Builders of clean-room inspection and assembly machines need a sealed linear module with a servo motor. It carries a tool plate to and fro without shedding dust on the work beside it. It goes into crowded machine beds, mostly lying flat, sometimes upright. Its drive must be covered, and it must be greased with the load in place.

The hosts' cabinets already drive one motor: 230 V, 750 W, 3,000 rpm, 2.39 N·m (peak 7.2), with brake, 80 mm square, 178 mm long, shaft 19 × 40 mm. Hosts supply suction at about 2 mbar through a 10 mm tube. They also run two 7 mm and three 4 mm cables under cover from one end of the axis, down through the bed near the other.

The maker is a metalworking shop that builds machine axes. It can't recover tooling dearer than about 5,000 euros for one piece, and its fitters have no time to match pieces in pairs.

| Need | Target or limit |
|---|---|
| Volume | 600 a year |
| Usable travel | at least 400 mm |
| Speed | at least 400 mm/s |
| Continuous thrust | at least 1,000 N |
| Load, flat | 100 kg, its centre up to 400 mm ahead or behind, or 250 mm to the side |
| Load, upright | 30 kg, held when power fails |
| Repeatability | 0.02 mm |
| Running life | 10,000 km |
| Room with fittings and motor | 330 wide, 950 long, 120 mm high |
| Mass | at most 30 kg |
| Cleanliness | ISO 14644-1 class 5 beside the axis |
| Works cost | at most 2,400 euros |
| Tool plate | M8 at 136 × 124 mm, two 8 mm pins 136 mm apart |
| Bed | M8 from below, two lines 138 mm apart, 200 mm pitch; two 8 mm pins 500 mm apart |

The designer's answer:

**What the load does to the guides**

The worst static case is 100 kg hung 400 mm ahead: 981 N × 0.4 m = 392 N·m. I put four blocks on two rails, 125 mm apart along the travel and 108 mm across. The moment loads each front block with 392 / 0.125 / 2 = 1,570 N. Its share of the load and the 4.9 kg carriage brings that to about 1,830 N. With a factor of 1.5 for starts and stops, I size for 2,745 N.

A size 20 block is rated 17.8 kN for 50 km, so it lasts (17.8 / 2.745)³ × 50 = 13,600 km. A size 15 block, at about 11 kN, would last 3,200 km and miss the 10,000.

**Turning 2.39 N·m into 1,000 N**

A toothed belt along the travel is cheap. On a pulley of 24 mm radius, though, the motor pulls only 2.39 / 0.024 = 100 N. That calls for a 10:1 gearbox, and a gearbox with 5 arc minutes of play gives 0.035 mm at the belt, more than the whole repeatability.

A ground ball screw with a preloaded nut needs no gearbox. Lead 5 gives 250 mm/s, which is too slow. Lead 20 gives about 640 N, which is too weak. Lead 10 gives 500 mm/s and 2π × 2.39 × 0.855 / 0.010 = 1,284 N before preload and seal drag. I take a 25 × 10 screw. Its critical speed is about 15.1 × 10⁷ × 21.4 / 707² = 6,460 rpm, well above 3,000.

Two 7204 angular contact bearings, back to back, hold the screw at the drive end. The far 6004 floats in its bore, so the screw can lengthen as it warms.

**Where the motor can lie**

In line, even at 400 mm travel and with no suction fitting, the module comes to 708 body + 10 end plate + 88 shaft ends + 178 motor = 984 mm. The limit is 950. Underneath, an 80 mm motor takes the height far past 120 mm. So the motor lies beside the body, folded back, and a belt joins it to the screw 1:1.

Two 30-tooth 5M pulleys and an 83-tooth belt set the centres at (83 − 30) × 5 / 2 = 132.5 mm. The motor then clears the body by 6.6 mm at its rear rim, where it is widest. Its peak torque pulls 7.2 / 0.0239 = 301 N at the belt. With 175 N set in each span, the slack side still keeps about 24 N. A jack screw draws the motor outward to that tension.

With the length this saves, I give 450 mm of travel. The body is 450 + a 190 saddle + two times (40 housing + 9 bumper give + 10 overtravel) = 758 mm.

**Letting the carriage out and keeping dust in**

Bellows would pump air through the seams at every stroke, and their folds would use up length. I choose a steel strip that closes a 95 mm slot and passes through the carriage. The carriage is therefore in two pieces. A saddle runs inside, and a table above carries the load on two side pads. The table's 88 mm neck passes the slot with 3.5 mm to spare beside its straight flanks and about 0.9 mm at its rounded root.

Acetal guides lift the strip 14.5 mm over the table, and rollers lay it back on magnet strips. The 110 mm strip overlaps the slot by 7.5 mm a side. It is full-hard 301 band, 0.1 mm thick, bent to a radius of 50 mm: 190,000 × 0.05 / 50 = 190 MPa, and I estimate up to 240 MPa in its free arch. Twice the thickness would double that. It comes with rounded long edges, and only its ends are cut, under the clamps.

Suction draws air from the belt case through a 10 mm vent, along the body and out through a 12 mm passage to the tube. Leaks should then flow inward, and belt dust stay inside. A urethane lip at each end of the carriage cover sweeps the strip ahead of the roller.

**Frame and pieces at 600 a year**

The base from solid would start as a 28 kg billet, which the cost aim rules out. A 6063 extrusion gives the hollow floor, sensor slots and cable duct for the price of a die; only the seats, holes and cable hatch are milled. The side covers are extruded too, and one die serves both. The saddle is a 6061 extrusion.

Housings, table and end plates are milled from 6061 bar or plate, since die-casting tools would exceed the tooling limit. The carriage and belt covers are folded 5052 sheet. The spacers under the seals are ground C45; the hardening that the lips need isn't in the model yet.

The housings and the table each have one round dowel hole underneath and one slot that points at it. The pins' distance may scatter a little, so no pieces are reamed in pairs.

Rails, screw, bearings, motor, belt, pulleys, sensors, bumpers, seals and fasteners are bought.

**Ends of travel**

Slot sensors trip 0.5 mm before home and 0.5 mm past 450. The saddle meets the bumpers at 10 mm overtravel. That leaves 9.5 mm at either end for a stop from full speed, which I estimate at 9 mm. Half a millimetre on an estimate proves nothing: the stop must be measured at full load, and if it runs longer, the limits must move inward and shorten the travel. A near limit that tripped 5.5 mm before home would leave 4.5 mm and let the saddle run into the bumpers. The home sensor stands beside the near limit and switches at 10.5 mm, from which the drive counts back to zero. Two bumpers of roughly 700 N/mm absorb ½ × 1,400 × 9² = 57 J before metal meets metal. I estimate 35 J for an unbraked overrun with the spinning parts.

**Order of assembly**

The left rail is screwed against its shoulder and the right one left loose. Screw, nut, saddle and both housings are joined on the bench and lowered in as one unit. The blocks are pushed against the saddle's boss, the carriage is traversed, and the right rail is tightened last. Then come pulley plate, belt and motor, side covers, table and guides. The strip is laid and clamped at one end, the rollers are fitted, and its slack is set by gauge at the far clamp. Carriage cover, sensors, end plate, flag and belt cover finish it.

**Check against the brief**

- Travel: met, 450 mm.
- Speed: met, 500 mm/s.
- Thrust: to be tested. The 1,284 N leaves 284 N for drag.
- Flat load: met, static, at 1,830 N on the worst block. Its 17.8 kN is the rating for running life, and the static rating of such a block is higher still.
- Upright load: missed. 30 kg and the carriage put 0.55 N·m on the brake. The brake holds through the belt, so an upright load must be propped before the belt case is opened. A belt that tears in service would drop it unpropped, so before release the screw itself must get a spring-applied brake that closes when power fails or when a sensor on the screw finds it out of step with the motor. Still to be worked out are the brake's torque, its place at the screw's far end, how far the load falls before it closes, and how its dust is kept in. Then the hold must be tested. The model still lacks this screw brake and its sensor.
- Repeatability: to be tested.
- Life: to be tested. The rails reach 13,600 km by calculation, but the strip bends on 25 million passes of 400 mm and its endurance is only estimated.
- Room: met without the screw's brake, about 300 × 850 × 107 mm. Whether the brake fits in the 100 mm of length left must be checked.
- Mass: met, about 25 kg by estimate, which leaves 5 kg for the screw's brake.
- Class 5: to be tested.
- Cost: not costed. Extruded profiles, folded covers, bought guides and unpaired dowelling serve it. Before release, quotes for 600 a year must show the 2,400 euros, and each die within 5,000.
- Tool plate and bed patterns: met. The table has M8 at 136 × 124 mm and 8 mm pin holes 136 mm apart; the base has M8 on lines 138 mm apart at 200 mm pitch and 8 mm pin holes 500 mm apart.
- Cables: met, by a 22 × 14.5 mm duct and an 18 × 50 mm hatch.
- Suction: the push-in elbow takes the 10 mm tube. Whether 2 mbar keeps every seam drawing inward has to be measured with the carriage running.
- Covered drive: met, with screwed covers.
- Greasing under load: met, by two nipples in the table's side. The carriage must first be run past the motor.

One trade-off remains. The strip's slack has to be set by gauge at every change.

design.py (build123d, millimetres) builds the pieces and their assembly, and ends with product, the parts list, where each made piece names the folder of its shop programs. Its other words: bodies: what moves as one, the first standing still; joins: how the copies of a body hold; joints: a tree, each at 0 in the pose drawn; after: joints that move first; flexible: thin and springy; stops: copies that meet at the end of a range; couples: gears, screws, belts and cables; order: each copy with the way it comes from, and how far; show: about six seconds of the product at work; stands: false if it is held, hung or bolted down; mounted: what a wall, door or bench holds; bends: pressed aside as the other moves; in_place: wound, tied or threaded where it sits; yearly: how many are made in a year; spec: the ratings, loads, sizes and flows of such a product; drives: what moves each axis; tools: tool points with their payload; unit: two parts of one bought reducer or screw; harnesses: wires and cables with their ends, holds and runs, cut to length. Part 1 of 3:

FILE: design.py
"""Sealed ball screw module, 170 wide, stroke 450, with a 750 W brake servo folded back on a toothed belt.

It lies on its base and travels along y; y = 0 is the base's drive end. Names that end in _Z are heights
above the mounting face, which is also the datum of the frame's and the carriage's pieces; _X and _Y of a pair are half its spacing.
"""
import math

from build123d import *


# Metric screws, by thread
PITCH = {3: 0.5, 4: 0.7, 5: 0.8, 6: 1, 8: 1.25}
CORE = {3: 2.5, 4: 3.3, 5: 4.2, 6: 5, 8: 6.8}
CLEAR = {3: 3.4, 4: 4.5, 5: 5.5, 6: 6.6}
CAP_HEAD = {3: 5.5, 4: 7, 5: 8.5, 6: 10}
CAP_KEY = {3: 2.5, 4: 3, 5: 4, 6: 5}
COUNTERBORE = {3: 6.5, 4: 8, 5: 9.5, 6: 11}
COUNTERSINK = 9  # ISO 10642 M4

# The thread of each fastening
LOAD_M, FLAG_M, MOTOR_M, SENSOR_M = 8, 5, 6, 3
EDGE_M, TOP_M, END_M, ROD_M = 3, 4, 4, 4  # the side covers' edges, the housings' tops, the profiles' ends, posts and roller shafts
MOUNT_M, RAIL_M, BLOCK_M, FOOT_M, CASE_M, RETAINER_M, BUMPER_M = 8, 5, 5, 6, 6, 4, 4
NUT_M, TABLE_M, GUIDE_M, JACK_M, GRUB_M, EARTH_M = 6, 6, 3, 4, 5, 4

# Dowels and edges
DOWEL_D, DOWEL_L, DOWEL_HOLE = 6, 16, 8.5  # ISO 2338, under the housings
TABLE_PIN_D, TABLE_PIN_L, TABLE_PIN_HOLE = 8, 20, 10.5  # ISO 2338, sized for the yaw moment
PIN_SLOT_WAY, PIN_SLOT_PLAY = 1, 0.02  # the right dowel of each pair stands in a slot: its room toward the left one, and across
LEAD_IN, ROD_CHAMFER = 0.5, 0.3  # of seats and spigots; of rod ends

# The axis
BODY_W, BODY_L, BODY_H = 170, 758, 84
AXIS_Z = 46
STROKE = 450
OVERTRAVEL = 10  # to the bumpers; when they have given all the way, the carriage cover is still 1 short of a strip clamp
HOME_Y = (BODY_L - STROKE) / 2  # the carriage's centre

# Base
FOOT_IN_X, FOOT_OUT_X, FOOT_CHAMFER = 43.5, 81.5, 1.2
BELLY_Z = 2
SLANT_Z = 12
BAND_Z, BAND_DEEP = (18, 31.5), 1
SLOT_Z, SLOT_MOUTH, SLOT_LIP, SLOT_W, SLOT_DEEP = 37, 3.5, 1.5, 6, 5.5  # T-slot for DIN 562 M3 square nuts
SLOT_R = 1.2  # at its floor
WALL_X, WALL_Z, RIM_T = 77.5, 73, 1.9  # the wall ends in a rebate for the side cover
DECK_Z, SHOULDER_H = 30, 3
TROUGH_X, TROUGH_Z = 33.5, 16
DUCT_X, DUCT_W, DUCT_Z = 50, 22, (4.5, 19)  # a chamber under each rail saves weight; the right one is also the duct behind the grommet
HATCH_Y, HATCH_W, HATCH_L = 140, 18, 50  # cables of the host machine leave that duct downward, through its bed
SKIN = 4  # walls of the double floor
DIE_R, DIE_TIP_R = 2, 0.5  # inner corners and edges of the extrusions
MOUNT_X, MOUNT_PITCH, MOUNT_ROWS, MOUNT_PIN_Y = 69, 200, 4, 250  # M8 and 8 H7 from below
FOOT_THREAD, EDGE_THREAD, END_THREAD = 13, 10, 12  # for the housings, side covers and plates
SEAM = 0.2
END_BREAK = 0.3  # of the walls' ends, which stand proud of the plates

# Side covers and sealing strip
EDGE_R = 4
COVER_Z = BODY_H - EDGE_R  # underside
OPENING_X, COVER_RIB_X = 47.5, (72.5, BODY_W / 2 - RIM_T - SEAM)
EDGE_SCREW_X, EDGE_SCREW_Y, EDGE_NOTCH = 81.5, (98, 398, 698), 7
END_SCREW_Y, COVER_SCREW_X, CLAMP_SCREW_X = 9, 61, 40
STRIP_W, STRIP_Z, STRIP_PLAY = 110, 83.5, 0.4
STRIP_T, STRIP_LIFT, STRIP_ANGLE, STRIP_R = 0.1, 14.5, 20, 50  # spring band, and its wave inside the carriage
STRIP_SETTING = 3  # way in the slots under the far clamp, by which its slack is set
MAGNET_X, MAGNET_W, MAGNET_T = 52, 5, 1.5
CLAMP_W, CLAMP_T, CLAMP_R = 20, 3, 2

# Profile rails, size 20, with square blocks
RAIL_X, RAIL_L, RAIL_W, RAIL_H, RAIL_WAIST = 54, 700, 20, 17.5, 14.6
RAIL_PITCH, RAIL_HOLES, RAIL_HOLE, RAIL_SINK = 60, 12, 6, 8.5
RAIL_FLOAT = 0.3  # room to set the second rail parallel to the first
BLOCK_Y, BLOCK_L, BLOCK_STEEL_L, BLOCK_W, BLOCK_H, BLOCK_GAP = 62.5, 77.5, 50.5, 44, 30, 4.6
BLOCK_HOLES, BLOCK_THREAD = (32, 36), 6
BLOCK_STEP, BLOCK_WIPER_T = 0.7, 2

# Grease goes in at the two holes in the table's free side: the near one feeds the ball nut, the far one the four blocks
NIPPLE_D, NIPPLE_L, NIPPLE_SEAT, NIPPLE_FIT, NIPPLE_FUNNEL, NIPPLE_BALL = 5, 6, 7, 0.03, 4, 2.5  # flush nipples for a gun with a pointed nozzle
GALLERY_D, GALLERY_L, RISER_D = 4.5, 54, 4  # drilled across the table, and down through its neck
FEED_W, FEED_DEEP, FEED_D, FEED_L, FEED_ANGLE = 4, 1.5, 2.5, 28, 45  # grooves in the saddle's back, and slanted holes from them to the blocks
BLOCK_PORT_Y, BLOCK_PORT_D, BLOCK_PORT_BOSS = 31, 2, 10  # on top of an end cap
NUT_PORT_CIRCLE, NUT_PORT_ANGLE, NUT_PORT_D = 53, 22.5, 3  # in the flange's seat
RING_BORE, RING_CORD, RING_SEAT = 4.5, 1.5, 1.15  # an O-ring at each of the five ports
RING_D = RING_BORE + 2 * RING_CORD

# Ball screw 25 x 10 with screw end 20 and flanged nut; ground and preloaded for 3,000 rpm and a repeatability of 0.01
SCREW_D, LEAD, THREAD_L = 25, 10, 680
TRACK_D, TRACK_ROOT = 5, 21.4  # the ball track
TAIL_FIT = 0.011  # k5 seat of the far bearing
JOURNAL_D, JOURNAL_L, JOURNAL_THREAD, TAIL_L = 20, 53, 12, 16
DRIVE_D, DRIVE_L = 17, 35
KEY_W, KEY_L, KEY_DEEP, KEY_HUB, KEY_AT = 5, 28, 3, 2.3, 18.5  # DIN 6885 A; its middle from the journal's end
CLIP_GROOVE, CLIP_SLOT, CLIP_T, CLIP_W, CLIP_OFFSET, CLIP_LUG, CLIP_GAP, CLIP_EYE = 19, 1.3, 1.2, 2.1, 0.5, 4, 3.6, 2  # DIN 471
NUT_D, NUT_L, NUT_FLANGE_D, NUT_FLANGE_T, NUT_FLATS, NUT_CIRCLE = 40, 85, 62, 12, 48, 51
WIPER_D, WIPER_SINK = 33, 1
DEFLECTORS, DEFLECTOR_L, DEFLECTOR_W, DEFLECTOR_SINK = 4, 18, 8, 1
NUT_SEAT_D = NUT_D + 0.5  # the nut centres itself on the screw before its flange is tightened

# Bearings and their housings
HOUSING_L, HOUSING_X, HOUSING_BELLY_X, HOUSING_GAP = 40, 65, 31, 1
HOUSING_WING_L = 28  # the blocks run on past the bearing's boss
HOUSING_FOOT_X, HOUSING_FOOT_H = 58, 14
HOUSING_TOE_X, HOUSING_NECK_X = WALL_X - HOUSING_GAP, OPENING_X - HOUSING_GAP / 2
HOUSING_BELLY_Z, HOUSING_ARCH_Z, HOUSING_FOOT_Z = TROUGH_Z + HOUSING_GAP, DECK_Z + SHOULDER_H + HOUSING_GAP, DECK_Z + HOUSING_FOOT_H
HOUSING_BOLT_X, HOUSING_BOLT_Y, HOUSING_PIN_X, TOP_THREAD = 71, 8, 64, 10
THRUST_D, THRUST_W, THRUST_BALL, THRUST_BALLS, THRUST_SHOULDER = 47, 14, 8.4, 10, 41  # 7204
TAIL_BEARING_D, TAIL_BEARING_W, TAIL_BALL, TAIL_BALLS = 42, 12, 6.35, 9  # 6004-2Z
BALL_PLAY = 0.04
SPACER_D, SPACER_L, SPACER_NOSE, SPACER_NOSE_ANGLE = 28, 7, 1.5, 20
SEAL_D, SEAL_W, GREASE_ROOM, RUNNING_GAP = 35, 4, 1.5, 0.5  # sealing ring G 28 x 35 x 4
LOCK_NUT_D, LOCK_NUT_L, LOCK_NUT_CHAMFER, LOCK_NUT_SLOT, LOCK_NUT_PITCH = 32, 10, 2.5, 4, 1
RETAINER_D, RETAINER_T, RETAINER_CIRCLE, RETAINER_THREAD, SPIGOT_PLAY = 68, 6, 57, 12, 0.05
RETAINER_NIP = 0.7  # gap under the flange: the spigot still clamps a pair that is 0.5 narrow
THRUST_Y = HOUSING_L - SPACER_L - THRUST_W  # where the two bearings' backs meet
SPIGOT_L = THRUST_Y - THRUST_W + RETAINER_NIP

# Bumpers
BUMPER_X, BUMPER_Z, BUMPER_W, BUMPER_H, BUMPER_L, BUMPER_R = 48, 69.5, 30, 15, 25, 3.5
BUMPER_SEAT, BUMPER_THREAD = 8, 10
BUMPER_GIVE = 9  # then the saddle's end lands on the housing's boss
BUMPER_Y = HOUSING_L + BUMPER_GIVE - BUMPER_L  # their seats, from each end of the base

# Carriage
CARRIAGE_W, CARRIAGE_L = 154, 230
PAD_W, PAD_L, PAD_Z, TABLE_Z = 19, 140, 107, 84.5
LOAD_X, LOAD_Y, LOAD_PIN = 68, 62, 8
LOAD_THREAD, LOAD_PIN_DEEP = 16, 12
HOOD_Z, HOOD_PLAY = (85, 106), 0.4
HOOD_T = 1.2  # it carries a leaning hand from ledge to ledge, clear of the strip
HOOD_CORNER_R = HOOD_T + SEAM  # its upright corners
SADDLE_L = 2 * (HOME_Y - OVERTRAVEL - BUMPER_GIVE - HOUSING_L)
SADDLE_X, SADDLE_BACK_X, SADDLE_WING_Z, SADDLE_Z, SADDLE_SEAT = 76, 63, 71, 78, 5
FLANGE_SINK, FLANGE_ROOM_Z, FLANGE_ROOM_R = 21, 71, 10.5  # the nut's flange and its screws lie 3 behind the saddle's end
FLANGE_Y = FLANGE_SINK - SADDLE_L / 2
BOSS_X, BLOCK_Z = RAIL_X - BLOCK_W / 2, DECK_Z + BLOCK_H
BOSS_Z, BOSS_CHAMFER, BOSS_HOLE, NUT_SEAT_L, NUT_THREAD = 21, 6, 38, 75, 15
NECK_X, TABLE_BOLT_X, TABLE_BOLT_Y, TABLE_PIN_X, TABLE_PIN_Y, TABLE_SEAT = 44, 37, 60, 25, 54, 5
PAD_X, LEDGE_Z = CARRIAGE_W / 2 - PAD_W, HOOD_Z[1] - HOOD_T  # the cover rests on a ledge inside each pad
CHANNEL_X, CHANNEL_Z, RAMP_Y, RAMP_ANGLE = 56.5, 96.5, 48, 17  # the strip's way between the pads; its floor falls toward both ends
RAMP_DROP = (PAD_L / 2 - RAMP_Y) * math.tan(math.radians(RAMP_ANGLE))
ROOT_R, NECK_R, CORNER_R = 2, 5, 5.5  # above and below the webs that carry the pads; the table's upright inside corners
GUIDE_W, GUIDE_Y, GUIDE_Z, GUIDE_POCKET_X = 58, (41, 64), 89.5, 30
GUIDE_SCREW_X, GUIDE_SCREW_Y, GUIDE_SEAT, GUIDE_THREAD = 22, 46, 4, 7
GUIDE_H = STRIP_Z + STRIP_LIFT - GUIDE_Z
ROLLER_Y, ROLLER_Z = 93, 91
ROLLER_D, ROLLER_L, ROLLER_BORE, ROLLER_FIT = 14, 108, 9.5, 0.08  # it holds the wave down without pinching the strip on the covers
SHAFT_D, SHAFT_PLAY, SHAFT_THREAD = 7, 0.02, 9
ROLLER_BEARING_D, ROLLER_BEARING_W, ROLLER_BALL, ROLLER_BALLS = 11, 3, 1.2, 12  # MR117-2Z
SLEEVE_D, SLEEVE_BORE = 9, 7.1
ARM_X, ARM_Y, ARM_Z = 63, 101, 97.5  # the table's four arms for the rollers: inner face, tip and top
SLEEVE_L, SHAFT_L = ARM_X - ROLLER_L / 2 - SEAM, CARRIAGE_W - 2 * HOOD_T

# A wiper of 70 Shore A inside each end of the carriage cover sweeps the strip ahead of the roller
LIP_BACK_T, LIP_BACK_H, LIP_HEEL = 1.5, 18, 8.5
LIP_T, LIP_ANGLE, LIP_R = 1, 30, 0.5  # so flat that friction can't tuck it under
LIP_PRESS = 0.4  # the strip lifts the lip by so much, which takes 0.1 N

# Flag and slot sensors
FLAG_T, FLAG_L, FLAG_Z, FLAG_SCREW_Y, FLAG_SCREW_Z = 0.8, 70, (87.3, 98), 25, 92
TONGUE_W, TONGUE_REACH, TONGUE_Z, TONGUE_TIP_Z = 15, 15.5, 85.3, 46
SENSOR_Y = (146, 172, 612)  # near limit, home, far limit
SENSOR_W, SENSOR_T, SENSOR_UP, SENSOR_DOWN, FORK_W, FORK_DEEP = 13.7, 6.4, 16, 23, 5, 9
FLAG_THREAD, SENSOR_CABLE, SENSOR_LEAD = 11, 3, 12
EAR_L, EAR_T, EAR_HOLE_Y, EAR_HOLE = 26, 3, 9.7, 3.2
SLOT_NUT_W, SLOT_NUT_T = 5.5, 1.8  # DIN 562, which can't turn in the slot

# End plate, elbow and grommet
PLATE_X, PLATE_Z, PLATE_FOOT_R, END_T = 84.5, 1, 2.5, 10
PLATE_FOOT_X = FOOT_OUT_X - (BODY_W / 2 - PLATE_X)
END_SCREW_HIGH, END_SCREW_LOW = (76.5, 77), (78, 10)
SLOT_NOTCH_W, SLOT_NOTCH_DEEP = 7, 6.5
PORT_X, PORT_Z, PORT_D, PORT_PITCH = 50, 51, 13.16, 1.337  # G1/4
PASSAGE_D = 12
ELBOW_HEX, ELBOW_HEX_H, ELBOW_D, ELBOW_H, ELBOW_REACH, TUBE_D = 17.5, 6.4, 16.4, 23, 23.7, 10
BRANCH_D, COLLAR_T, COLLAR_GAP, COLLAR_NECK_D = 16.2, 1.5, 1.2, 11.4
ELBOW_THREAD, ELBOW_BORE, ELBOW_INLET, ELBOW_CAP_T, TUBE_DEEP = 8, 7, 8, 3, 18
GROMMET_W, GROMMET_H, GROMMET_R, GROMMET_LEAN, GROMMET_RIM = 26.6, 21, 7, 3.5, 1.1
GROMMET_SINK, GROMMET_LEDGE = 1, 2
BIG_CABLE_D, BIG_CABLE_PITCH, BIG_CABLE_H = 7.5, 9.5, 13.6
SMALL_CABLE_D, SMALL_CABLE_PITCH, SMALL_CABLE_H = 4.2, 6, 6
NIB_W, NIB_X, SLIT_W, SLIT_L = 0.8, 9.8, 0.5, 3.5

# Belt case
CASE_W, CASE_H, CASE_PLATE_T, CASE_COVER_L, CASE_COVER_T = 267, 90, 12, 45, 1
CASE_X = CASE_W / 2 - PLATE_X  # its middle
CASE_COVER_DEEP = CASE_COVER_L - SEAM  # the cover seats on its posts, not on its folded rim
CASE_COVER_R = 0.5  # on the cut edge of each lapped corner
POST_PITCH = (247, 36)
POST_D, POST_L, POST_THREAD = 8, CASE_COVER_L - CASE_COVER_T, 10
CASE_BOLT_X, CASE_BOLT_Z, CASE_THREAD = 52, (41, 62), 16
CLAMP_RELIEF = 2
TAKE_UP = (-5, 2)  # the motor's way in its slots
WINDOW_D, PILOT_RELIEF_D, PILOT_RELIEF = 54, 71, 1
VENT_X, VENT_Z, VENT_D = 71, 60, 10  # the suction reaches the belt case beside the fixed housing

# Belt tensioner: a jack screw in a block on the pulley plate draws the motor's nut plate outward
NUT_PLATE_SQ, NUT_PLATE_T, NUT_PLATE_R, NUT_PLATE_GAP = 76, 8, 2, 53  # a fork round the pulley and the belt
BRIDGE_X, BRIDGE_W = 33.5, 50  # its back is set in to clear the cover's posts
JACK_BLOCK_L, JACK_BLOCK_PITCH, JACK_BLOCK_THREAD = 26, 17, 7.5  # square bar as thick as the nut plate
JACK_X = CASE_X + POST_PITCH[0] / 2

# Earth bond across the anodised pulley plate
EARTH_X, EARTH_Z, EARTH_LEAD, EARTH_BOW = 66, 8, 50, 10
STUD_L, STUD_FLATS, STUD_THREAD, STUD_NECK, STUD_HOLE = 15, 7, 8, 1.5 * PITCH[EARTH_M], 10  # hexagon standoff M4
LUG_T, LOCK_WASHER_D, LOCK_WASHER_BORE, LOCK_WASHER_T = 0.8, 7.6, 4.1, 0.9  # ring terminal M4; DIN 127 B
MOTOR_WASHER_D, MOTOR_WASHER_BORE, MOTOR_WASHER_T = 10, 6.4, 0.7  # their ribs lock the motor's screws and cut through its paint

# Toothed belt 5M and its two pulleys
BELT_PITCH, BELT_TEETH, BELT_W, BELT_BACK, BELT_LAND = 5, 83, 20, 1.17, 0.57
TOOTH_D, GROOVE_D, TOOTH_SINK = 2.9, 3.1, 0.6
PULLEY_TEETH, PULLEY_FACE, PULLEY_FLANGE_D, PULLEY_FLANGE_T, HUB_D, HUB_L = 30, 22, 51, 1.5, 36, 8
GRUB_L = 6
PULLEY_R = PULLEY_TEETH * BELT_PITCH / (2 * math.pi)
PULLEY_L = HUB_L + PULLEY_FACE + 2 * PULLEY_FLANGE_T
PULLEY_Y = HOUSING_L - JOURNAL_L  # the flanges nearest the plate
SCREW_GRUB_AT, MOTOR_GRUB_AT = HUB_L / 2, (HUB_L + PULLEY_L) / 2  # the set screws, from the hub's end

# Servo motor, servo 80 flange
MOTOR_X = (BELT_TEETH - PULLEY_TEETH) * BELT_PITCH / 2
MOTOR_SQ, MOTOR_L, MOTOR_FLANGE_T, MOTOR_FLANGE_R, MOTOR_CIRCLE = 80, 178, 8, 7, 90
PILOT_D, PILOT_H, MOTOR_SHAFT_D, MOTOR_SHAFT_L, MOTOR_SHAFT_THREAD = 70, 3, 19, 40, 12  # the whole belt runs over the shaft
MOTOR_KEY_W, MOTOR_KEY_L, MOTOR_KEY_UP, MOTOR_KEY_HUB, MOTOR_KEY_BACK = 6, 28, 2.5, 2.8, 3  # DIN 6885 A
MOTOR_FLUTE, MOTOR_FLUTE_R = ((40, 25.3), (28.6, 26), (23.2, 38.3)), 2  # the corner that lets a key reach the flange
MOTOR_BAND_AT, MOTOR_BAND_W, MOTOR_BAND_UP, MOTOR_BAND_R, MOTOR_BACK_R = 139, 3, 0.9, 0.8, 2
OUTLET_H, OUTLET_R, LEAD_REACH = 25, 1, 68.5
POWER_AT, POWER_BOX, POWER_SPAN, POWER_SLEEVE = 114, 45, (104.5, 122.5), ((8.8, 52.5), (10, 62.5))
ENCODER_AT, ENCODER_BOX, ENCODER_SPAN, ENCODER_BOX_R, ENCODER_CABLE = 165.5, 48.5, (156, 173.5), 6, 7.6
MOTOR_PLATE_T, MOTOR_PLATE_R = 3, 3
SLIDE_L, SLIDE_X = TAKE_UP[1] - TAKE_UP[0], MOTOR_X + sum(TAKE_UP) / 2
WIRE_PITCH = 1.4

MOTOR_RPM, MOTOR_TORQUE, MOTOR_PEAK, EFFICIENCY, PAYLOAD_KG = 3000, 2.39, 7.2, 0.9 * 0.95, 120
PAYLOAD_N, ROLL_NM, PITCH_NM, YAW_NM = round(9.81 * PAYLOAD_KG), 589, 785, 785  # the allowed static moments
THRUST_N, PEAK_N = (round(2000 * math.pi * torque * EFFICIENCY / LEAD) for torque in (MOTOR_TORQUE, MOTOR_PEAK))  # before the drag of preload and seals

# Directions and alignments
UP, DOWN, FAR, NEAR, RIGHT, LEFT = (0, 0, 1), (0, 0, -1), (0, 1, 0), (0, -1, 0), (1, 0, 0), (-1, 0, 0)
SIDES = (-1, 1)
ON = (Align.CENTER, Align.CENTER, Align.MIN)
UNDER = (Align.CENTER, Align.CENTER, Align.MAX)


def on_circle(d, angles=(45, 135, 225, 315)):
    return [(d / 2 * math.cos(math.radians(a)), d / 2 * math.sin(math.radians(a))) for a in angles]


def row(pitch, count, middle=0):
    return [middle + pitch * (k - (count - 1) / 2) for k in range(count)]


# Hole patterns that two pieces share
HOUSING_Y, HOUSING_FOOT_Y = (row(BODY_L - length, 2, BODY_L / 2) for length in (HOUSING_L, HOUSING_WING_L))
CLAMP_Y = (END_SCREW_Y, BODY_L - END_SCREW_Y)
RAIL_SCREWS = [(s * RAIL_X, y) for s in SIDES for y in row(RAIL_PITCH, RAIL_HOLES, BODY_L / 2)]
HOUSING_BOLTS = [(s * HOUSING_BOLT_X, e * HOUSING_BOLT_Y) for s in SIDES for e in SIDES]
FOOT_SCREWS = [(x, y + v) for y in HOUSING_FOOT_Y for x, v in HOUSING_BOLTS]
HOUSING_PINS = [(s * HOUSING_PIN_X, y) for y in HOUSING_FOOT_Y for s in SIDES]
EDGE_SCREWS = [(s * EDGE_SCREW_X, y) for s in SIDES for y in EDGE_SCREW_Y]
MOUNT_SCREWS = [(s * MOUNT_X, y) for y in row(MOUNT_PITCH, MOUNT_ROWS, BODY_L / 2) for s in SIDES]
MOUNT_PINS = [(-MOUNT_X, BODY_L / 2 + e * MOUNT_PIN_Y) for e in SIDES]
BLOCKS = [(s * RAIL_X, e * BLOCK_Y) for e in SIDES for s in SIDES]
BLOCK_TAPS = [(u, v) for u in row(BLOCK_HOLES[0], 2) for v in row(BLOCK_HOLES[1], 2)]
BLOCK_SCREWS = [(x + u, y + v) for x, y in BLOCKS for u, v in BLOCK_TAPS]
NUT_SCREWS = on_circle(NUT_CIRCLE, (0, 45, 135, 180, 225, 315))
TABLE_BOLTS = [(s * TABLE_BOLT_X, y) for s in SIDES for y in row(TABLE_BOLT_Y, 3)]
TABLE_PINS = [(s * TABLE_PIN_X, s * TABLE_PIN_Y) for s in SIDES]
LOAD_SCREWS = [(s * LOAD_X, e * LOAD_Y) for s in SIDES for e in SIDES]
LOAD_PINS = [(s * LOAD_X, 0) for s in SIDES]
GUIDE_SCREWS = [(s * GUIDE_SCREW_X, e * GUIDE_SCREW_Y) for e in SIDES for s in SIDES]
LOW_SCREWS, HIGH_SCREWS = ([(s * x, z) for s in SIDES] for x, z in (END_SCREW_LOW, END_SCREW_HIGH))
CASE_BOLTS = [(s * CASE_BOLT_X, z) for s in SIDES for z in CASE_BOLT_Z]
POSTS = [(x, z) for x in row(POST_PITCH[0], 2, CASE_X) for z in row(POST_PITCH[1], 2, AXIS_Z)]
JACK_BLOCK_SCREWS = [(JACK_X, z) for z in row(JACK_BLOCK_PITCH, 2, AXIS_Z)]
MOTOR_SCREW_PITCH = MOTOR_CIRCLE / math.sqrt(2)
EARTH_POINTS = [(EARTH_X, -STUD_L, EARTH_Z), (MOTOR_X, -CASE_PLATE_T - NUT_PLATE_T, AXIS_Z - MOTOR_SCREW_PITCH / 2)]  # on the stud and the nut plate's lower leg

# Grease ways: the grooves fork twice, so that the way to each block is equally long
(RISER_X, NUT_PORT_UP), = on_circle(NUT_PORT_CIRCLE, [NUT_PORT_ANGLE])
NUT_RISER, BLOCK_RISER = RISERS = [(RISER_X, e * FLAG_SCREW_Y) for e in SIDES]
NUT_PORT = (RISER_X, FLANGE_Y, AXIS_Z + NUT_PORT_UP)
FEED_X, FEED_Y = RAIL_X - (SADDLE_Z - BLOCK_Z) * math.tan(math.radians(FEED_ANGLE)), row(2 * (BLOCK_Y - BLOCK_PORT_Y), 2)
FEED_GROOVES = [[BLOCK_RISER, (0, 0)], [(s * RISER_X, 0) for s in SIDES],
                *[[(s * FEED_X, FEED_Y[0]), (s * RISER_X, 0), (s * FEED_X, FEED_Y[1])] for s in SIDES]]
FEED_HOLES = [((s * FEED_X, y, SADDLE_Z), (s * math.sin(math.radians(FEED_ANGLE)), 0, -math.cos(math.radians(FEED_ANGLE)))) for y in FEED_Y for s in SIDES]

# Corners of the strip's underside, from the carriage's centre
STRIP_SHIFT = math.tan(math.radians(STRIP_ANGLE / 2))
WAVE_END_Y = ROLLER_Y + math.sqrt((STRIP_R - ROLLER_D / 2) ** 2 - (STRIP_Z + STRIP_T + STRIP_R - ROLLER_Z) ** 2)  # its first bend touches the roller
WAVE_FOOT_Y = WAVE_END_Y - (STRIP_R + STRIP_T) * STRIP_SHIFT
WAVE_CREST_Y = WAVE_FOOT_Y - STRIP_LIFT / math.tan(math.radians(STRIP_ANGLE))


# ---------------------------------------------------------------- features

def facing(at, way):
    """The place at a point whose z axis runs along way."""
    return Plane(origin=at, x_dir=FAR if way[0] else RIGHT, z_dir=way).location


def across(y):
    """The plane of a cross-section at y: x to the right, heights upward; it extrudes toward the drive end."""
    return Plane.XZ.offset(-y)


def corners(sketch, points):
    return [v for v in sketch.vertices() if any(math.hypot(v.X - x, v.Y - y) < 0.01 for x, y in points)]


def both_sides(half):
    """A symmetric outline from its right half, which is listed upward."""
    return [*half, *[(-x, *rest) for x, *rest in reversed(half)]]


def head_room(m):
    return m + 0.5


def bored(mouths, way, d, depth):
    with Locations(*[facing(at, way) for at in mouths]):
        Cylinder(d / 2, depth, align=ON, mode=Mode.SUBTRACT)


def drilled(mouths, way, d, depth):
    """Blind holes that end in the drill's point."""
    bored(mouths, way, d, depth)
    with Locations(*[facing(at, way) * Pos(0, 0, depth) for at in mouths]):
        Cone(d / 2, 0, 0.3 * d, align=ON, mode=Mode.SUBTRACT)


def tapped(mouths, way, m, depth):
    """Blind threads, drilled three pitches deeper."""
    drilled(mouths, way, CORE[m], depth + 3 * PITCH[m])
    bored(mouths, way, m, depth)


def seat(mouth, way, d, depth):
    """A fitting bore with its lead-in."""
    bored([mouth], way, d, depth)
    with Locations(facing(mouth, way)):
        Cone(d / 2 + LEAD_IN, d / 2, LEAD_IN, align=ON, mode=Mode.SUBTRACT)


def counterbored(mouths, way, m, sink, depth):
    bored(mouths, way, COUNTERBORE[m], sink)
    bored(mouths, way, CLEAR[m], depth)


def dowel_slot(mouth, other, d, depth):
    """Upward from its mouth. It points at the other dowel, so that their distance may scatter while its flanks keep the piece from turning."""
    with BuildSketch(Plane(origin=mouth, x_dir=Vector(other) - Vector(mouth), z_dir=UP)) as slot:
        SlotCenterToCenter(PIN_SLOT_WAY, d + PIN_SLOT_PLAY)
    extrude(slot.sketch, amount=depth, mode=Mode.SUBTRACT)


def tray(length, width, depth, t, corner_r):
    """Sheet with four flanges folded down at an inner radius of t; its outer face lies on z = 0."""
    bend = 2 * t
    with BuildPart() as folded:
        Box(length - 2 * bend, width - 2 * bend, t, align=UNDER)
        for turn in (0, 90, 180, 270):
            reach, span, short = (width, length, 0) if turn % 180 else (length, width, t + SEAM)  # one flange laps the other's edge
            edge = Plane(Rot(0, 0, turn) * Pos(reach / 2 - bend, 0, -bend) * Plane.XZ.location)
            with BuildSketch(edge):
                Circle(bend)
                Circle(t, mode=Mode.SUBTRACT)
                Rectangle(bend, bend, align=Align.MIN, mode=Mode.INTERSECT)
            extrude(amount=span / 2 - bend, both=True)
            with BuildSketch(edge):
                with Locations((bend, 0)):
                    Rectangle(t, depth - bend, align=Align.MAX)
            extrude(amount=span / 2 - short, both=True)
        with BuildSketch():  # the upright corners are rounded after folding
            Rectangle(length, width)
            RectangleRounded(length, width, corner_r, mode=Mode.SUBTRACT)
        extrude(amount=-depth, mode=Mode.SUBTRACT)
    return folded.part


# ---------------------------------------------------------------- body

def base_section():
    side, shoulder, top = BODY_W / 2, RAIL_X - RAIL_W / 2, COVER_Z - SEAM
    with BuildSketch() as section:
        Polygon(*both_sides([
            (FOOT_IN_X - BELLY_Z, BELLY_Z), (FOOT_IN_X, 0), (FOOT_OUT_X - FOOT_CHAMFER, 0), (FOOT_OUT_X, FOOT_CHAMFER), (side, SLANT_Z),
            (side, BAND_Z[0]), (side - BAND_DEEP, BAND_Z[0] + BAND_DEEP), (side - BAND_DEEP, BAND_Z[1] - BAND_DEEP), (side, BAND_Z[1]),
            (side, top), (side - RIM_T, top), (side - RIM_T, WALL_Z), (WALL_X, WALL_Z), (WALL_X, DECK_Z),
            (shoulder, DECK_Z), (shoulder, DECK_Z + SHOULDER_H), (TROUGH_X, DECK_Z + SHOULDER_H), (TROUGH_X, TROUGH_Z)]), align=None)
        fillet(corners(section, both_sides([(TROUGH_X, TROUGH_Z), (TROUGH_X, DECK_Z + SHOULDER_H)])), DIE_R)
        fillet(corners(section, both_sides([(WALL_X, DECK_Z), (FOOT_IN_X - BELLY_Z, BELLY_Z)])), DIE_TIP_R)
        with Locations(*both_sides([(side, SLOT_Z)])):  # sensor slots
            Rectangle(2 * SLOT_DEEP, SLOT_MOUTH, mode=Mode.SUBTRACT)
        with Locations(*both_sides([(side - (SLOT_DEEP + SLOT_LIP) / 2, SLOT_Z)])):
            Rectangle(SLOT_DEEP - SLOT_LIP, SLOT_W, mode=Mode.SUBTRACT)
        for deep, width, radius in ((0, SLOT_MOUTH, DIE_TIP_R), (SLOT_LIP, SLOT_MOUTH, DIE_TIP_R / 2), (SLOT_LIP, SLOT_W, DIE_TIP_R / 2), (SLOT_DEEP, SLOT_W, SLOT_R)):
            fillet(corners(section, both_sides([(side - deep, z) for z in row(width, 2, SLOT_Z)])), radius)
        with Locations(*both_sides([(DUCT_X, sum(DUCT_Z) / 2)])):
            RectangleRounded(DUCT_W, DUCT_Z[1] - DUCT_Z[0], DIE_R, mode=Mode.SUBTRACT)
        with Locations(*both_sides([((TROUGH_X + SKIN / 2) / 2, (BELLY_Z + TROUGH_Z) / 2)])):  # double floor
            RectangleRounded(TROUGH_X - SKIN / 2, TROUGH_Z - BELLY_Z - 2 * SKIN, DIE_R, mode=Mode.SUBTRACT)
    return section.sketch


def make_base():
    with BuildPart() as base:
        with BuildSketch(across(BODY_L)):
            add(base_section())
        extrude(amount=BODY_L)
        with BuildSketch() as plan:  # the walls' outer edges are broken at both ends
            Rectangle(BODY_W, BODY_L, align=(Align.CENTER, Align.MIN))
            chamfer(plan.vertices(), END_BREAK)
        extrude(amount=BODY_H, mode=Mode.INTERSECT)
        with Locations((RAIL_X, BODY_L / 2, DECK_Z)):  # only the left rail lies against its shoulder
            Box(RAIL_W + 2 * RAIL_FLOAT, BODY_L, SHOULDER_H, align=ON, mode=Mode.SUBTRACT)
        bored([(x, y, DECK_Z) for x, y in RAIL_SCREWS], DOWN, RAIL_M, DECK_Z - DUCT_Z[1])  # rail bed 20, tapped through into the duct
        tapped([(x, y, DECK_Z) for x, y in FOOT_SCREWS], DOWN, FOOT_M, FOOT_THREAD)
        bored([(x, y, DECK_Z) for x, y in HOUSING_PINS], DOWN, DOWEL_D, DOWEL_HOLE)
        tapped([(x, y, WALL_Z) for x, y in EDGE_SCREWS], DOWN, EDGE_M, EDGE_THREAD)
        for y, way in ((0, FAR), (BODY_L, NEAR)):
            tapped([(x, y, z) for x, z in LOW_SCREWS], way, END_M, END_THREAD)
        tapped([(EARTH_X, 0, EARTH_Z)], FAR, EARTH_M, END_THREAD)
        tapped([(x, y, 0) for x, y in MOUNT_SCREWS], UP, MOUNT_M, LOAD_THREAD)
        bored([(x, y, 0) for x, y in MOUNT_PINS], UP, LOAD_PIN, LOAD_PIN_DEEP)
        with BuildSketch():  # the cable duct's way out
            with Locations((DUCT_X, HATCH_Y)):
                SlotOverall(HATCH_L, HATCH_W, rotation=90)
        extrude(amount=DUCT_Z[0], mode=Mode.SUBTRACT)
    return base.part


def side_cover_section():
    side, seat, (inner, outer) = BODY_W / 2, STRIP_W / 2 + STRIP_PLAY, COVER_RIB_X
    with BuildSketch() as section:
        Polygon((OPENING_X, COVER_Z), (inner, COVER_Z), (inner, WALL_Z), (outer, WALL_Z), (outer, COVER_Z), (side - EDGE_R, COVER_Z),
                (side - EDGE_R, BODY_H), (seat, BODY_H), (seat, STRIP_Z), (OPENING_X, STRIP_Z), align=None)
        fillet(corners(section, [(inner, COVER_Z)]), DIE_R)
        fillet(corners(section, [(OPENING_X, STRIP_Z), (OPENING_X, COVER_Z), (inner, WALL_Z), (outer, WALL_Z)]), DIE_TIP_R)
        with BuildLine():  # the rounded edge
            arc = CenterArc((side - EDGE_R, COVER_Z), EDGE_R, 0, 90)
            Polyline(arc @ 1, (side - EDGE_R, COVER_Z), arc @ 0)
        make_face()
        with Locations((MAGNET_X, STRIP_Z)):
            Rectangle(MAGNET_W + SEAM, 2 * MAGNET_T, mode=Mode.SUBTRACT)
    return section.sketch


def make_right_side_cover():
    with BuildPart() as cover:
        with BuildSketch(across(BODY_L)):
            add(side_cover_section())
        extrude(amount=BODY_L)
        for width, floor in ((EDGE_NOTCH, COVER_Z), (CLEAR[EDGE_M], WALL_Z)):  # notches for the edge screws' heads and shanks
            with BuildSketch(Plane.XY.offset(floor)):
                with Locations(*[(EDGE_SCREW_X + EDGE_R, y) for y in EDGE_SCREW_Y]):
                    SlotCenterToCenter(2 * EDGE_R, width)
            extrude(amount=BODY_H - floor, mode=Mode.SUBTRACT)
        with Locations(*[(COVER_SCREW_X, y, BODY_H) for y in CLAMP_Y]):
            CounterSinkHole(CLEAR[TOP_M] / 2, COUNTERSINK / 2, counter_sink_angle=90)
        tapped([(END_SCREW_HIGH[0], BODY_L, END_SCREW_HIGH[1])], NEAR, END_M, END_THREAD)
    return cover.part


def make_left_side_cover():
    right = make_right_side_cover()
    with BuildPart() as cover:
        mirror(right, about=Plane.YZ)
    return cover.part


def make_magnet_strip():
    with BuildPart() as magnet:
        Box(MAGNET_W, BODY_L, MAGNET_T, align=UNDER)
    return magnet.part


def make_sealing_strip():
    """Full-hard 301, which the cold rolling has made magnetic. Each pass bends it to +240 and -120 MPa; its rounded edges endure about 560 either way."""
    # The wave lies taut on the guides; with its 0.8 of slack, of which the base takes up 0.006 a degree, it arches 4.5 higher between them
    def face_line(up):
        foot, crest = WAVE_FOOT_Y + up * STRIP_SHIFT, WAVE_CREST_Y + up * STRIP_SHIFT
        return [(0, up), (HOME_Y - foot, up), (HOME_Y - crest, STRIP_LIFT + up), (HOME_Y + crest, STRIP_LIFT + up), (HOME_Y + foot, up), (BODY_L, up)]

    under, over = face_line(0), face_line(STRIP_T)
    with BuildPart() as strip:
        with BuildSketch(Plane.YZ) as wave:
            Polygon(*under, *reversed(over), align=None)
            fillet(corners(wave, [under[2], under[3], over[1], over[4]]), STRIP_R)
            fillet(corners(wave, [over[2], over[3], under[1], under[4]]), STRIP_R + STRIP_T)
        extrude(amount=STRIP_W / 2, both=True)
        with BuildSketch():
            with Locations(*both_sides([(CLAMP_SCREW_X, CLAMP_Y[0])])):
                Circle(CLEAR[TOP_M] / 2)
            with Locations(*both_sides([(CLAMP_SCREW_X, CLAMP_Y[1])])):
                SlotCenterToCenter(STRIP_SETTING, CLEAR[TOP_M], rotation=90)
        extrude(amount=STRIP_T, mode=Mode.SUBTRACT)
    return strip.part


def make_strip_clamp():
    with BuildPart() as clamp:
        with BuildSketch():
            RectangleRounded(STRIP_W, CLAMP_W, CLAMP_R)
        extrude(amount=CLAMP_T)
        with Locations(*[(s * CLAMP_SCREW_X, 0, CLAMP_T) for s in SIDES]):
            CounterSinkHole(CLEAR[TOP_M] / 2, COUNTERSINK / 2, counter_sink_angle=90)
    return clamp.part


def grommet_outline(inset=0):
    """The arch of the cable outlet, standing on y = 0; the inset one has the two nibs that key the grommet."""
    half, high = GROMMET_W / 2 - inset, GROMMET_H - inset
    top = (half - high * math.tan(math.radians(GROMMET_LEAN)), high)
    with BuildSketch() as arch:
        Polygon(*both_sides([(half, 0), top]), align=None)
        fillet(corners(arch, both_sides([top])), GROMMET_R - inset)
        if inset:
            with Locations(*both_sides([(half, BIG_CABLE_H)])):
                SlotOverall(2 * (half - NIB_X), NIB_W, mode=Mode.SUBTRACT)
    return arch.sketch


def make_end_plate():
    foot, top = (PLATE_FOOT_X, PLATE_Z), (PLATE_X, STRIP_Z)
    arch, ledge = grommet_outline(), grommet_outline(GROMMET_RIM)
    with BuildPart() as plate:
        with BuildSketch(across(END_T)) as outline:
            Polygon(*both_sides([foot, (PLATE_X, SLANT_Z), top]), align=None)
            fillet(corners(outline, both_sides([top])), EDGE_R)
            fillet(corners(outline, both_sides([foot])), PLATE_FOOT_R)
            with Locations(*both_sides([(PLATE_X, SLOT_Z)])):  # the sensors' nuts go in here
                SlotOverall(2 * SLOT_NOTCH_DEEP, SLOT_NOTCH_W, mode=Mode.SUBTRACT)
            with Locations((DUCT_X, PLATE_Z)):
                add(ledge, mode=Mode.SUBTRACT)
        extrude(amount=END_T)
        seat = END_T - GROMMET_SINK - GROMMET_LEDGE
        for y, deep in ((END_T, GROMMET_SINK), (seat, seat)):  # a rebate from each face leaves the ledge
            with BuildSketch(across(y)):
                with Locations((DUCT_X, PLATE_Z)):
                    add(arch)
            extrude(amount=deep, mode=Mode.SUBTRACT)
        counterbored([(x, END_T, z) for x, z in LOW_SCREWS + HIGH_SCREWS], NEAR, END_M, head_room(END_M), END_T)
        bored([(PORT_X, END_T, PORT_Z)], NEAR, PORT_D, END_T)  # G1/4 port
    return plate.part


def make_grommet():
    arch, ledge = grommet_outline(), grommet_outline(GROMMET_RIM)
    with BuildPart() as grommet:
        extrude(arch, amount=END_T - GROMMET_SINK - GROMMET_LEDGE)
        extrude(ledge, amount=END_T - GROMMET_SINK)
        with BuildSketch():
            with Locations(*[(x, BIG_CABLE_H) for x in row(BIG_CABLE_PITCH, 2)]):
                Circle(BIG_CABLE_D / 2)
            with Locations(*[(x, SMALL_CABLE_H) for x in row(SMALL_CABLE_PITCH, 3)]):
                Circle(SMALL_CABLE_D / 2)
                Rectangle(SLIT_W, SLIT_L, align=(Align.CENTER, Align.MAX))
        extrude(amount=END_T, mode=Mode.SUBTRACT)
    return grommet.part


def make_vacuum_elbow():
    mouth = (-ELBOW_REACH, 0, ELBOW_H - ELBOW_D / 2)
    with BuildPart() as elbow:
        with BuildSketch():
            RegularPolygon(ELBOW_HEX / 2, 6, major_radius=False)
        extrude(amount=ELBOW_HEX_H)
        Cylinder(PORT_D / 2, ELBOW_THREAD, align=UNDER)
        Cylinder(ELBOW_D / 2, ELBOW_H, align=ON)
        with Locations(facing(mouth, RIGHT)):  # release collar, its sleeve, and the branch
            Cylinder(BRANCH_D / 2, COLLAR_T, align=ON)
            Cylinder(COLLAR_NECK_D / 2, COLLAR_T + COLLAR_GAP, align=ON)
            with Locations((0, 0, COLLAR_T + COLLAR_GAP)):
                Cylinder(BRANCH_D / 2, ELBOW_REACH - COLLAR_T - COLLAR_GAP, align=ON)
        bored([mouth], RIGHT, TUBE_D, TUBE_DEEP)  # push-in 10
        bored([mouth], RIGHT, ELBOW_BORE, ELBOW_REACH)
        bored([(0, 0, -ELBOW_THREAD)], UP, ELBOW_INLET, ELBOW_THREAD + ELBOW_H - ELBOW_CAP_T)
    return elbow.part


# ---------------------------------------------------------------- guides

def rail_section(play=0):
    w, n, h = RAIL_W / 2 + play, RAIL_WAIST / 2 + play, RAIL_H
    with BuildSketch() as section:
        Polygon(*both_sides([(w, 0), (w, 0.45 * h), (n, 0.58 * h), (n, 0.68 * h), (w, 0.8 * h), (w, 0.95 * h + play), (w - 0.05 * h, h + play)]), align=None)
    return section.sketch


def make_guide_rail():
    with BuildPart() as rail:
        with BuildSketch(across(RAIL_L / 2)):
            add(rail_section())
        extrude(amount=RAIL_L)
        with Locations(*[(0, y, RAIL_H) for y in row(RAIL_PITCH, RAIL_HOLES)]):
            CounterBoreHole(RAIL_HOLE / 2, COUNTERBORE[RAIL_M] / 2, RAIL_SINK)
    return rail.part


def make_guide_block():
    high, port = BLOCK_H - BLOCK_GAP, (0, -BLOCK_PORT_Y, BLOCK_H)
    with BuildPart() as block:
        with Locations((0, 0, BLOCK_GAP)):
            Box(BLOCK_W, BLOCK_STEEL_L, high, align=ON)
        chamfer(block.edges().filter_by(Axis.Y).group_by(Axis.Z)[-1], LEAD_IN)
        with Locations((0, 0, BLOCK_GAP)):
            Box(BLOCK_W - 2 * BLOCK_STEP, BLOCK_L - 2 * BLOCK_WIPER_T, high - BLOCK_STEP, align=ON)  # ball return caps
            Box(BLOCK_W - 4 * BLOCK_STEP, BLOCK_L, high - 2 * BLOCK_STEP, align=ON)  # wipers
        with BuildSketch(across(BLOCK_L / 2)):
            add(rail_section(BALL_PLAY))
        extrude(amount=BLOCK_L, mode=Mode.SUBTRACT)
        bored([(x, y, BLOCK_H) for x, y in BLOCK_TAPS], DOWN, BLOCK_M, BLOCK_THREAD)
        with Locations(port):
            Cylinder(BLOCK_PORT_BOSS / 2, BLOCK_STEP, align=UNDER)
            CounterBoreHole(BLOCK_PORT_D / 2, RING_D / 2, RING_SEAT)
    return block.part


def make_grease_nipple():
    """Its face lies on z = 0; a ball shuts the funnel's throat."""
    throat = NIPPLE_FUNNEL / 4
    with BuildPart() as nipple:
        Cylinder((NIPPLE_D + NIPPLE_FIT) / 2, NIPPLE_L, align=UNDER)
        chamfer(nipple.edges().sort_by(Axis.Z)[0], ROD_CHAMFER)
        CounterSinkHole(throat, NIPPLE_FUNNEL / 2, counter_sink_angle=90)
        bored([(0, 0, -NIPPLE_L)], UP, NIPPLE_BALL + RUNNING_GAP, NIPPLE_L - 2 * throat)
        with Locations((0, 0, -2 * throat)):
            Sphere(NIPPLE_BALL / 2)  # without its spring
    return nipple.part


def make_o_ring():
    with BuildPart() as ring:
        Torus((RING_BORE + RING_CORD) / 2, RING_CORD / 2)
    return ring.part

# ---------------------------------------------------------------- ball screw and bearings

def make_ball_screw():
    """Along z, the shoulder of the fixed bearings on z = 0, the drive end below."""
    track_r = (TRACK_ROOT + TRACK_D) / 2
    with BuildPart() as track:
        with BuildLine():
            Helix(LEAD, LEAD, track_r)
        with BuildSketch(Plane.XZ):
            with Locations((track_r, 0)):
                Circle(TRACK_D / 2)
        sweep(is_frenet=True)
    with BuildPart() as turn:
        Cylinder(SCREW_D / 2, LEAD, align=ON)
        for z in row(LEAD, 2):
            with Locations((0, 0, z)):
                add(track.part, rotation=(0, 0, 45), mode=Mode.SUBTRACT)
    with BuildPart() as screw:
        with Locations((0, 0, THREAD_L)):
            Cylinder((JOURNAL_D + TAIL_FIT) / 2, TAIL_L, align=ON)
        Cylinder(JOURNAL_D / 2, JOURNAL_L, align=UNDER)
        Cylinder(DRIVE_D / 2, JOURNAL_L + DRIVE_L, align=UNDER)
        rims = screw.edges().filter_by(GeomType.CIRCLE).sort_by(Axis.Z)
        chamfer([rims[0], rims[-1]], LEAD_IN)
        for z in (THREAD_L + TAIL_BEARING_W, JOURNAL_THREAD - JOURNAL_L):  # circlip groove, thread run-out
            with BuildSketch(Plane.XY.offset(z)):
                Circle(SCREW_D / 2)
                Circle(CLIP_GROOVE / 2, mode=Mode.SUBTRACT)
            extrude(amount=CLIP_SLOT, mode=Mode.SUBTRACT)
        with BuildSketch(Plane.YZ.offset(DRIVE_D / 2 - KEY_DEEP)):
            with Locations((0, -JOURNAL_L - KEY_AT)):
                SlotOverall(KEY_L, KEY_W, rotation=90)
        extrude(amount=KEY_DEEP, mode=Mode.SUBTRACT)
        with Locations(*[(0, 0, z) for z in range(0, THREAD_L, LEAD)]):
            add(turn.part)
    return screw.part


def make_ball_nut():
    """The flange's seat lies on z = 0, the body above it."""
    with BuildPart() as nut:
        with BuildSketch():
            Circle(NUT_FLANGE_D / 2)
            Rectangle(NUT_FLANGE_D, NUT_FLATS, mode=Mode.INTERSECT)
            with Locations(*NUT_SCREWS):
                Circle(CLEAR[NUT_M] / 2, mode=Mode.SUBTRACT)
        extrude(amount=-NUT_FLANGE_T)
        Cylinder(NUT_D / 2, NUT_L - NUT_FLANGE_T, align=ON)
        chamfer(nut.edges().sort_by(Axis.Z)[-1], LEAD_IN)
        Hole(SCREW_D / 2)
        for z, way in ((-NUT_FLANGE_T, UP), (NUT_L - NUT_FLANGE_T, DOWN)):  # a wiper lies in each end
            bored([(0, 0, z)], way, WIPER_D, WIPER_SINK)
        for z in row(LEAD + LEAD / DEFLECTORS, DEFLECTORS, NUT_L / 2 - NUT_FLANGE_T):  # a deflector returns each turn of balls
            with BuildSketch(Plane(Rot(0, 0, 360 * z / LEAD) * facing((NUT_D / 2, 0, z), LEFT))):
                SlotOverall(DEFLECTOR_L, DEFLECTOR_W, rotation=90)
            extrude(amount=DEFLECTOR_SINK, mode=Mode.SUBTRACT)
        drilled([(RISER_X, -NUT_PORT_UP, 0)], DOWN, NUT_PORT_D, (NUT_FLANGE_T + NUT_PORT_D) / 2)  # grease port, and its way in to the balls
        with Locations(Rot(0, 0, -NUT_PORT_ANGLE) * facing((0, 0, -NUT_FLANGE_T / 2), RIGHT)):
            Cylinder(0.4 * NUT_PORT_D, NUT_PORT_CIRCLE / 2, align=ON, mode=Mode.SUBTRACT)
    return nut.part


def housing_block(inward):
    """A bearing housing before it is bored, its boss centred on y = 0; the carriage lies toward inward * y."""
    screw_y, foot_y, wing_y, bumper_y = (inward * (y - HOUSING_L / 2) for y in (END_SCREW_Y, HOUSING_WING_L / 2, HOUSING_WING_L, BUMPER_Y))
    ledge = BUMPER_Z - BUMPER_H / 2
    left_pin, right_pin = ((s * HOUSING_PIN_X, foot_y, DECK_Z) for s in SIDES)
    with BuildPart() as block:
        with BuildSketch(across(HOUSING_L / 2)):
            Polygon(*both_sides([(HOUSING_BELLY_X, HOUSING_BELLY_Z), (HOUSING_BELLY_X, HOUSING_ARCH_Z), (HOUSING_FOOT_X, HOUSING_ARCH_Z), (HOUSING_FOOT_X, DECK_Z),
                                 (HOUSING_TOE_X, DECK_Z), (HOUSING_TOE_X, HOUSING_FOOT_Z), (HOUSING_X, HOUSING_FOOT_Z), (HOUSING_X, COVER_Z),
                                 (HOUSING_NECK_X, COVER_Z), (HOUSING_NECK_X, STRIP_Z)]), align=None)
        extrude(amount=HOUSING_L)
        with BuildSketch(across(wing_y)):  # the wings stand back from the boss
            Rectangle(BODY_W, 2 * BODY_H)
            Rectangle(2 * HOUSING_BELLY_X, 2 * BODY_H, mode=Mode.SUBTRACT)
        extrude(amount=-inward * HOUSING_L, mode=Mode.SUBTRACT)
        with BuildSketch(across(bumper_y)):  # the bumpers' seats, with a ledge that keeps each from turning
            with Locations(*both_sides([((HOUSING_BELLY_X + HOUSING_TOE_X) / 2, ledge)])):
                RectangleRounded(HOUSING_TOE_X - HOUSING_BELLY_X, 2 * BUMPER_H, BUMPER_R, align=(Align.CENTER, Align.MIN))
        extrude(amount=-inward * HOUSING_L, mode=Mode.SUBTRACT)
        bored([(x, foot_y + y, DECK_Z) for x, y in HOUSING_BOLTS], UP, CLEAR[FOOT_M], HOUSING_FOOT_H)
        drilled([left_pin], UP, DOWEL_D, DOWEL_HOLE)  # H7, on the side of the reference rail
        dowel_slot(right_pin, left_pin, DOWEL_D, DOWEL_HOLE)
        tapped([(s * COVER_SCREW_X, screw_y, COVER_Z) for s in SIDES], DOWN, TOP_M, TOP_THREAD)
        tapped([(s * CLAMP_SCREW_X, screw_y, STRIP_Z) for s in SIDES], DOWN, TOP_M, TOP_THREAD)
        tapped([(s * BUMPER_X, bumper_y, BUMPER_Z) for s in SIDES], (0, -inward, 0), BUMPER_M, BUMPER_THREAD)
    return block.part


def seal_seat(shoulder, way):
    """Behind a shoulder that bears on the outer ring only: room for grease, then the H8 seat of a sealing ring."""
    bored([shoulder], way, THRUST_SHOULDER, GREASE_ROOM)
    seat(Vector(shoulder) + Vector(way) * GREASE_ROOM, way, SEAL_D, SEAL_W)


def make_fixed_housing():
    block, back = housing_block(1), -HOUSING_L / 2
    with BuildPart() as housing:
        add(block)
        seat((0, back, AXIS_Z), FAR, THRUST_D, THRUST_Y + THRUST_W)  # H7, for two 7204
        seal_seat((0, back + THRUST_Y + THRUST_W, AXIS_Z), FAR)
        bored([(0, back, AXIS_Z)], FAR, SPACER_D + 2 * RUNNING_GAP, HOUSING_L)
        tapped([(x, back, AXIS_Z + z) for x, z in on_circle(RETAINER_CIRCLE)], FAR, RETAINER_M, RETAINER_THREAD)
        tapped([(x, back, z) for x, z in CASE_BOLTS], FAR, CASE_M, CASE_THREAD)
    return housing.part


def make_far_housing():
    block, front = housing_block(-1), -HOUSING_L / 2
    with BuildPart() as housing:
        add(block)
        seat((0, front, AXIS_Z), FAR, TAIL_BEARING_D, HOUSING_L)  # H7, in which the 6004 floats
        bored([(PORT_X, front, PORT_Z)], FAR, PASSAGE_D, HOUSING_L)  # suction passage
    return housing.part


def make_bearing_retainer():
    """The flange's inner face lies on z = 0; the spigot below it clamps the outer rings, and the rim centres the pulley plate."""
    with BuildPart() as retainer:
        Cylinder((RETAINER_D - SPIGOT_PLAY) / 2, RETAINER_T, align=ON)
        Cylinder((THRUST_D - SPIGOT_PLAY) / 2, SPIGOT_L, align=UNDER)
        rims = retainer.edges().filter_by(GeomType.CIRCLE).sort_by(Axis.Z)
        chamfer([rims[0], rims[-1]], LEAD_IN)
        Hole(LOCK_NUT_D / 2 + RUNNING_GAP)
        seal_seat((0, 0, -SPIGOT_L), UP)
        bored([(x, y, 0) for x, y in on_circle(RETAINER_CIRCLE)], UP, CLEAR[RETAINER_M], RETAINER_T)
    return retainer.part


def make_bearing_spacer():
    """A seal's lip runs on it; the nose at each end leads it in."""
    nose = SPACER_D / 2 - SPACER_NOSE * math.tan(math.radians(SPACER_NOSE_ANGLE))
    with BuildPart() as spacer:
        with BuildSketch(Plane.XZ):
            Polygon((JOURNAL_D / 2, 0), (nose, 0), (SPACER_D / 2, SPACER_NOSE), (SPACER_D / 2, SPACER_L - SPACER_NOSE), (nose, SPACER_L), (JOURNAL_D / 2, SPACER_L), align=None)
        revolve(axis=Axis.Z)
        chamfer(spacer.edges().filter_by(GeomType.CIRCLE).group_by(SortBy.RADIUS)[0], LEAD_IN)
    return spacer.part


def make_bearing_seal():
    """Its back lies on z = 0; the lip, drawn as it sits on the spacer, leans toward the grease."""
    room = (SEAL_D - SPACER_D) / 2
    outline = [(0.3, 0), (1, 0), (1, 0.9), (0.9, 1), (0.7, 1), (0.7, 0.3), (0.45, 0.3), (0.2, 0.9), (0, 0.75), (0, 0.65)]  # shares of its section, without the steel case
    with BuildPart() as seal:
        with BuildSketch(Plane.XZ):
            Polygon(*[(SPACER_D / 2 + u * room, v * SEAL_W) for u, v in outline], align=None)
        revolve(axis=Axis.Z)
    return seal.part
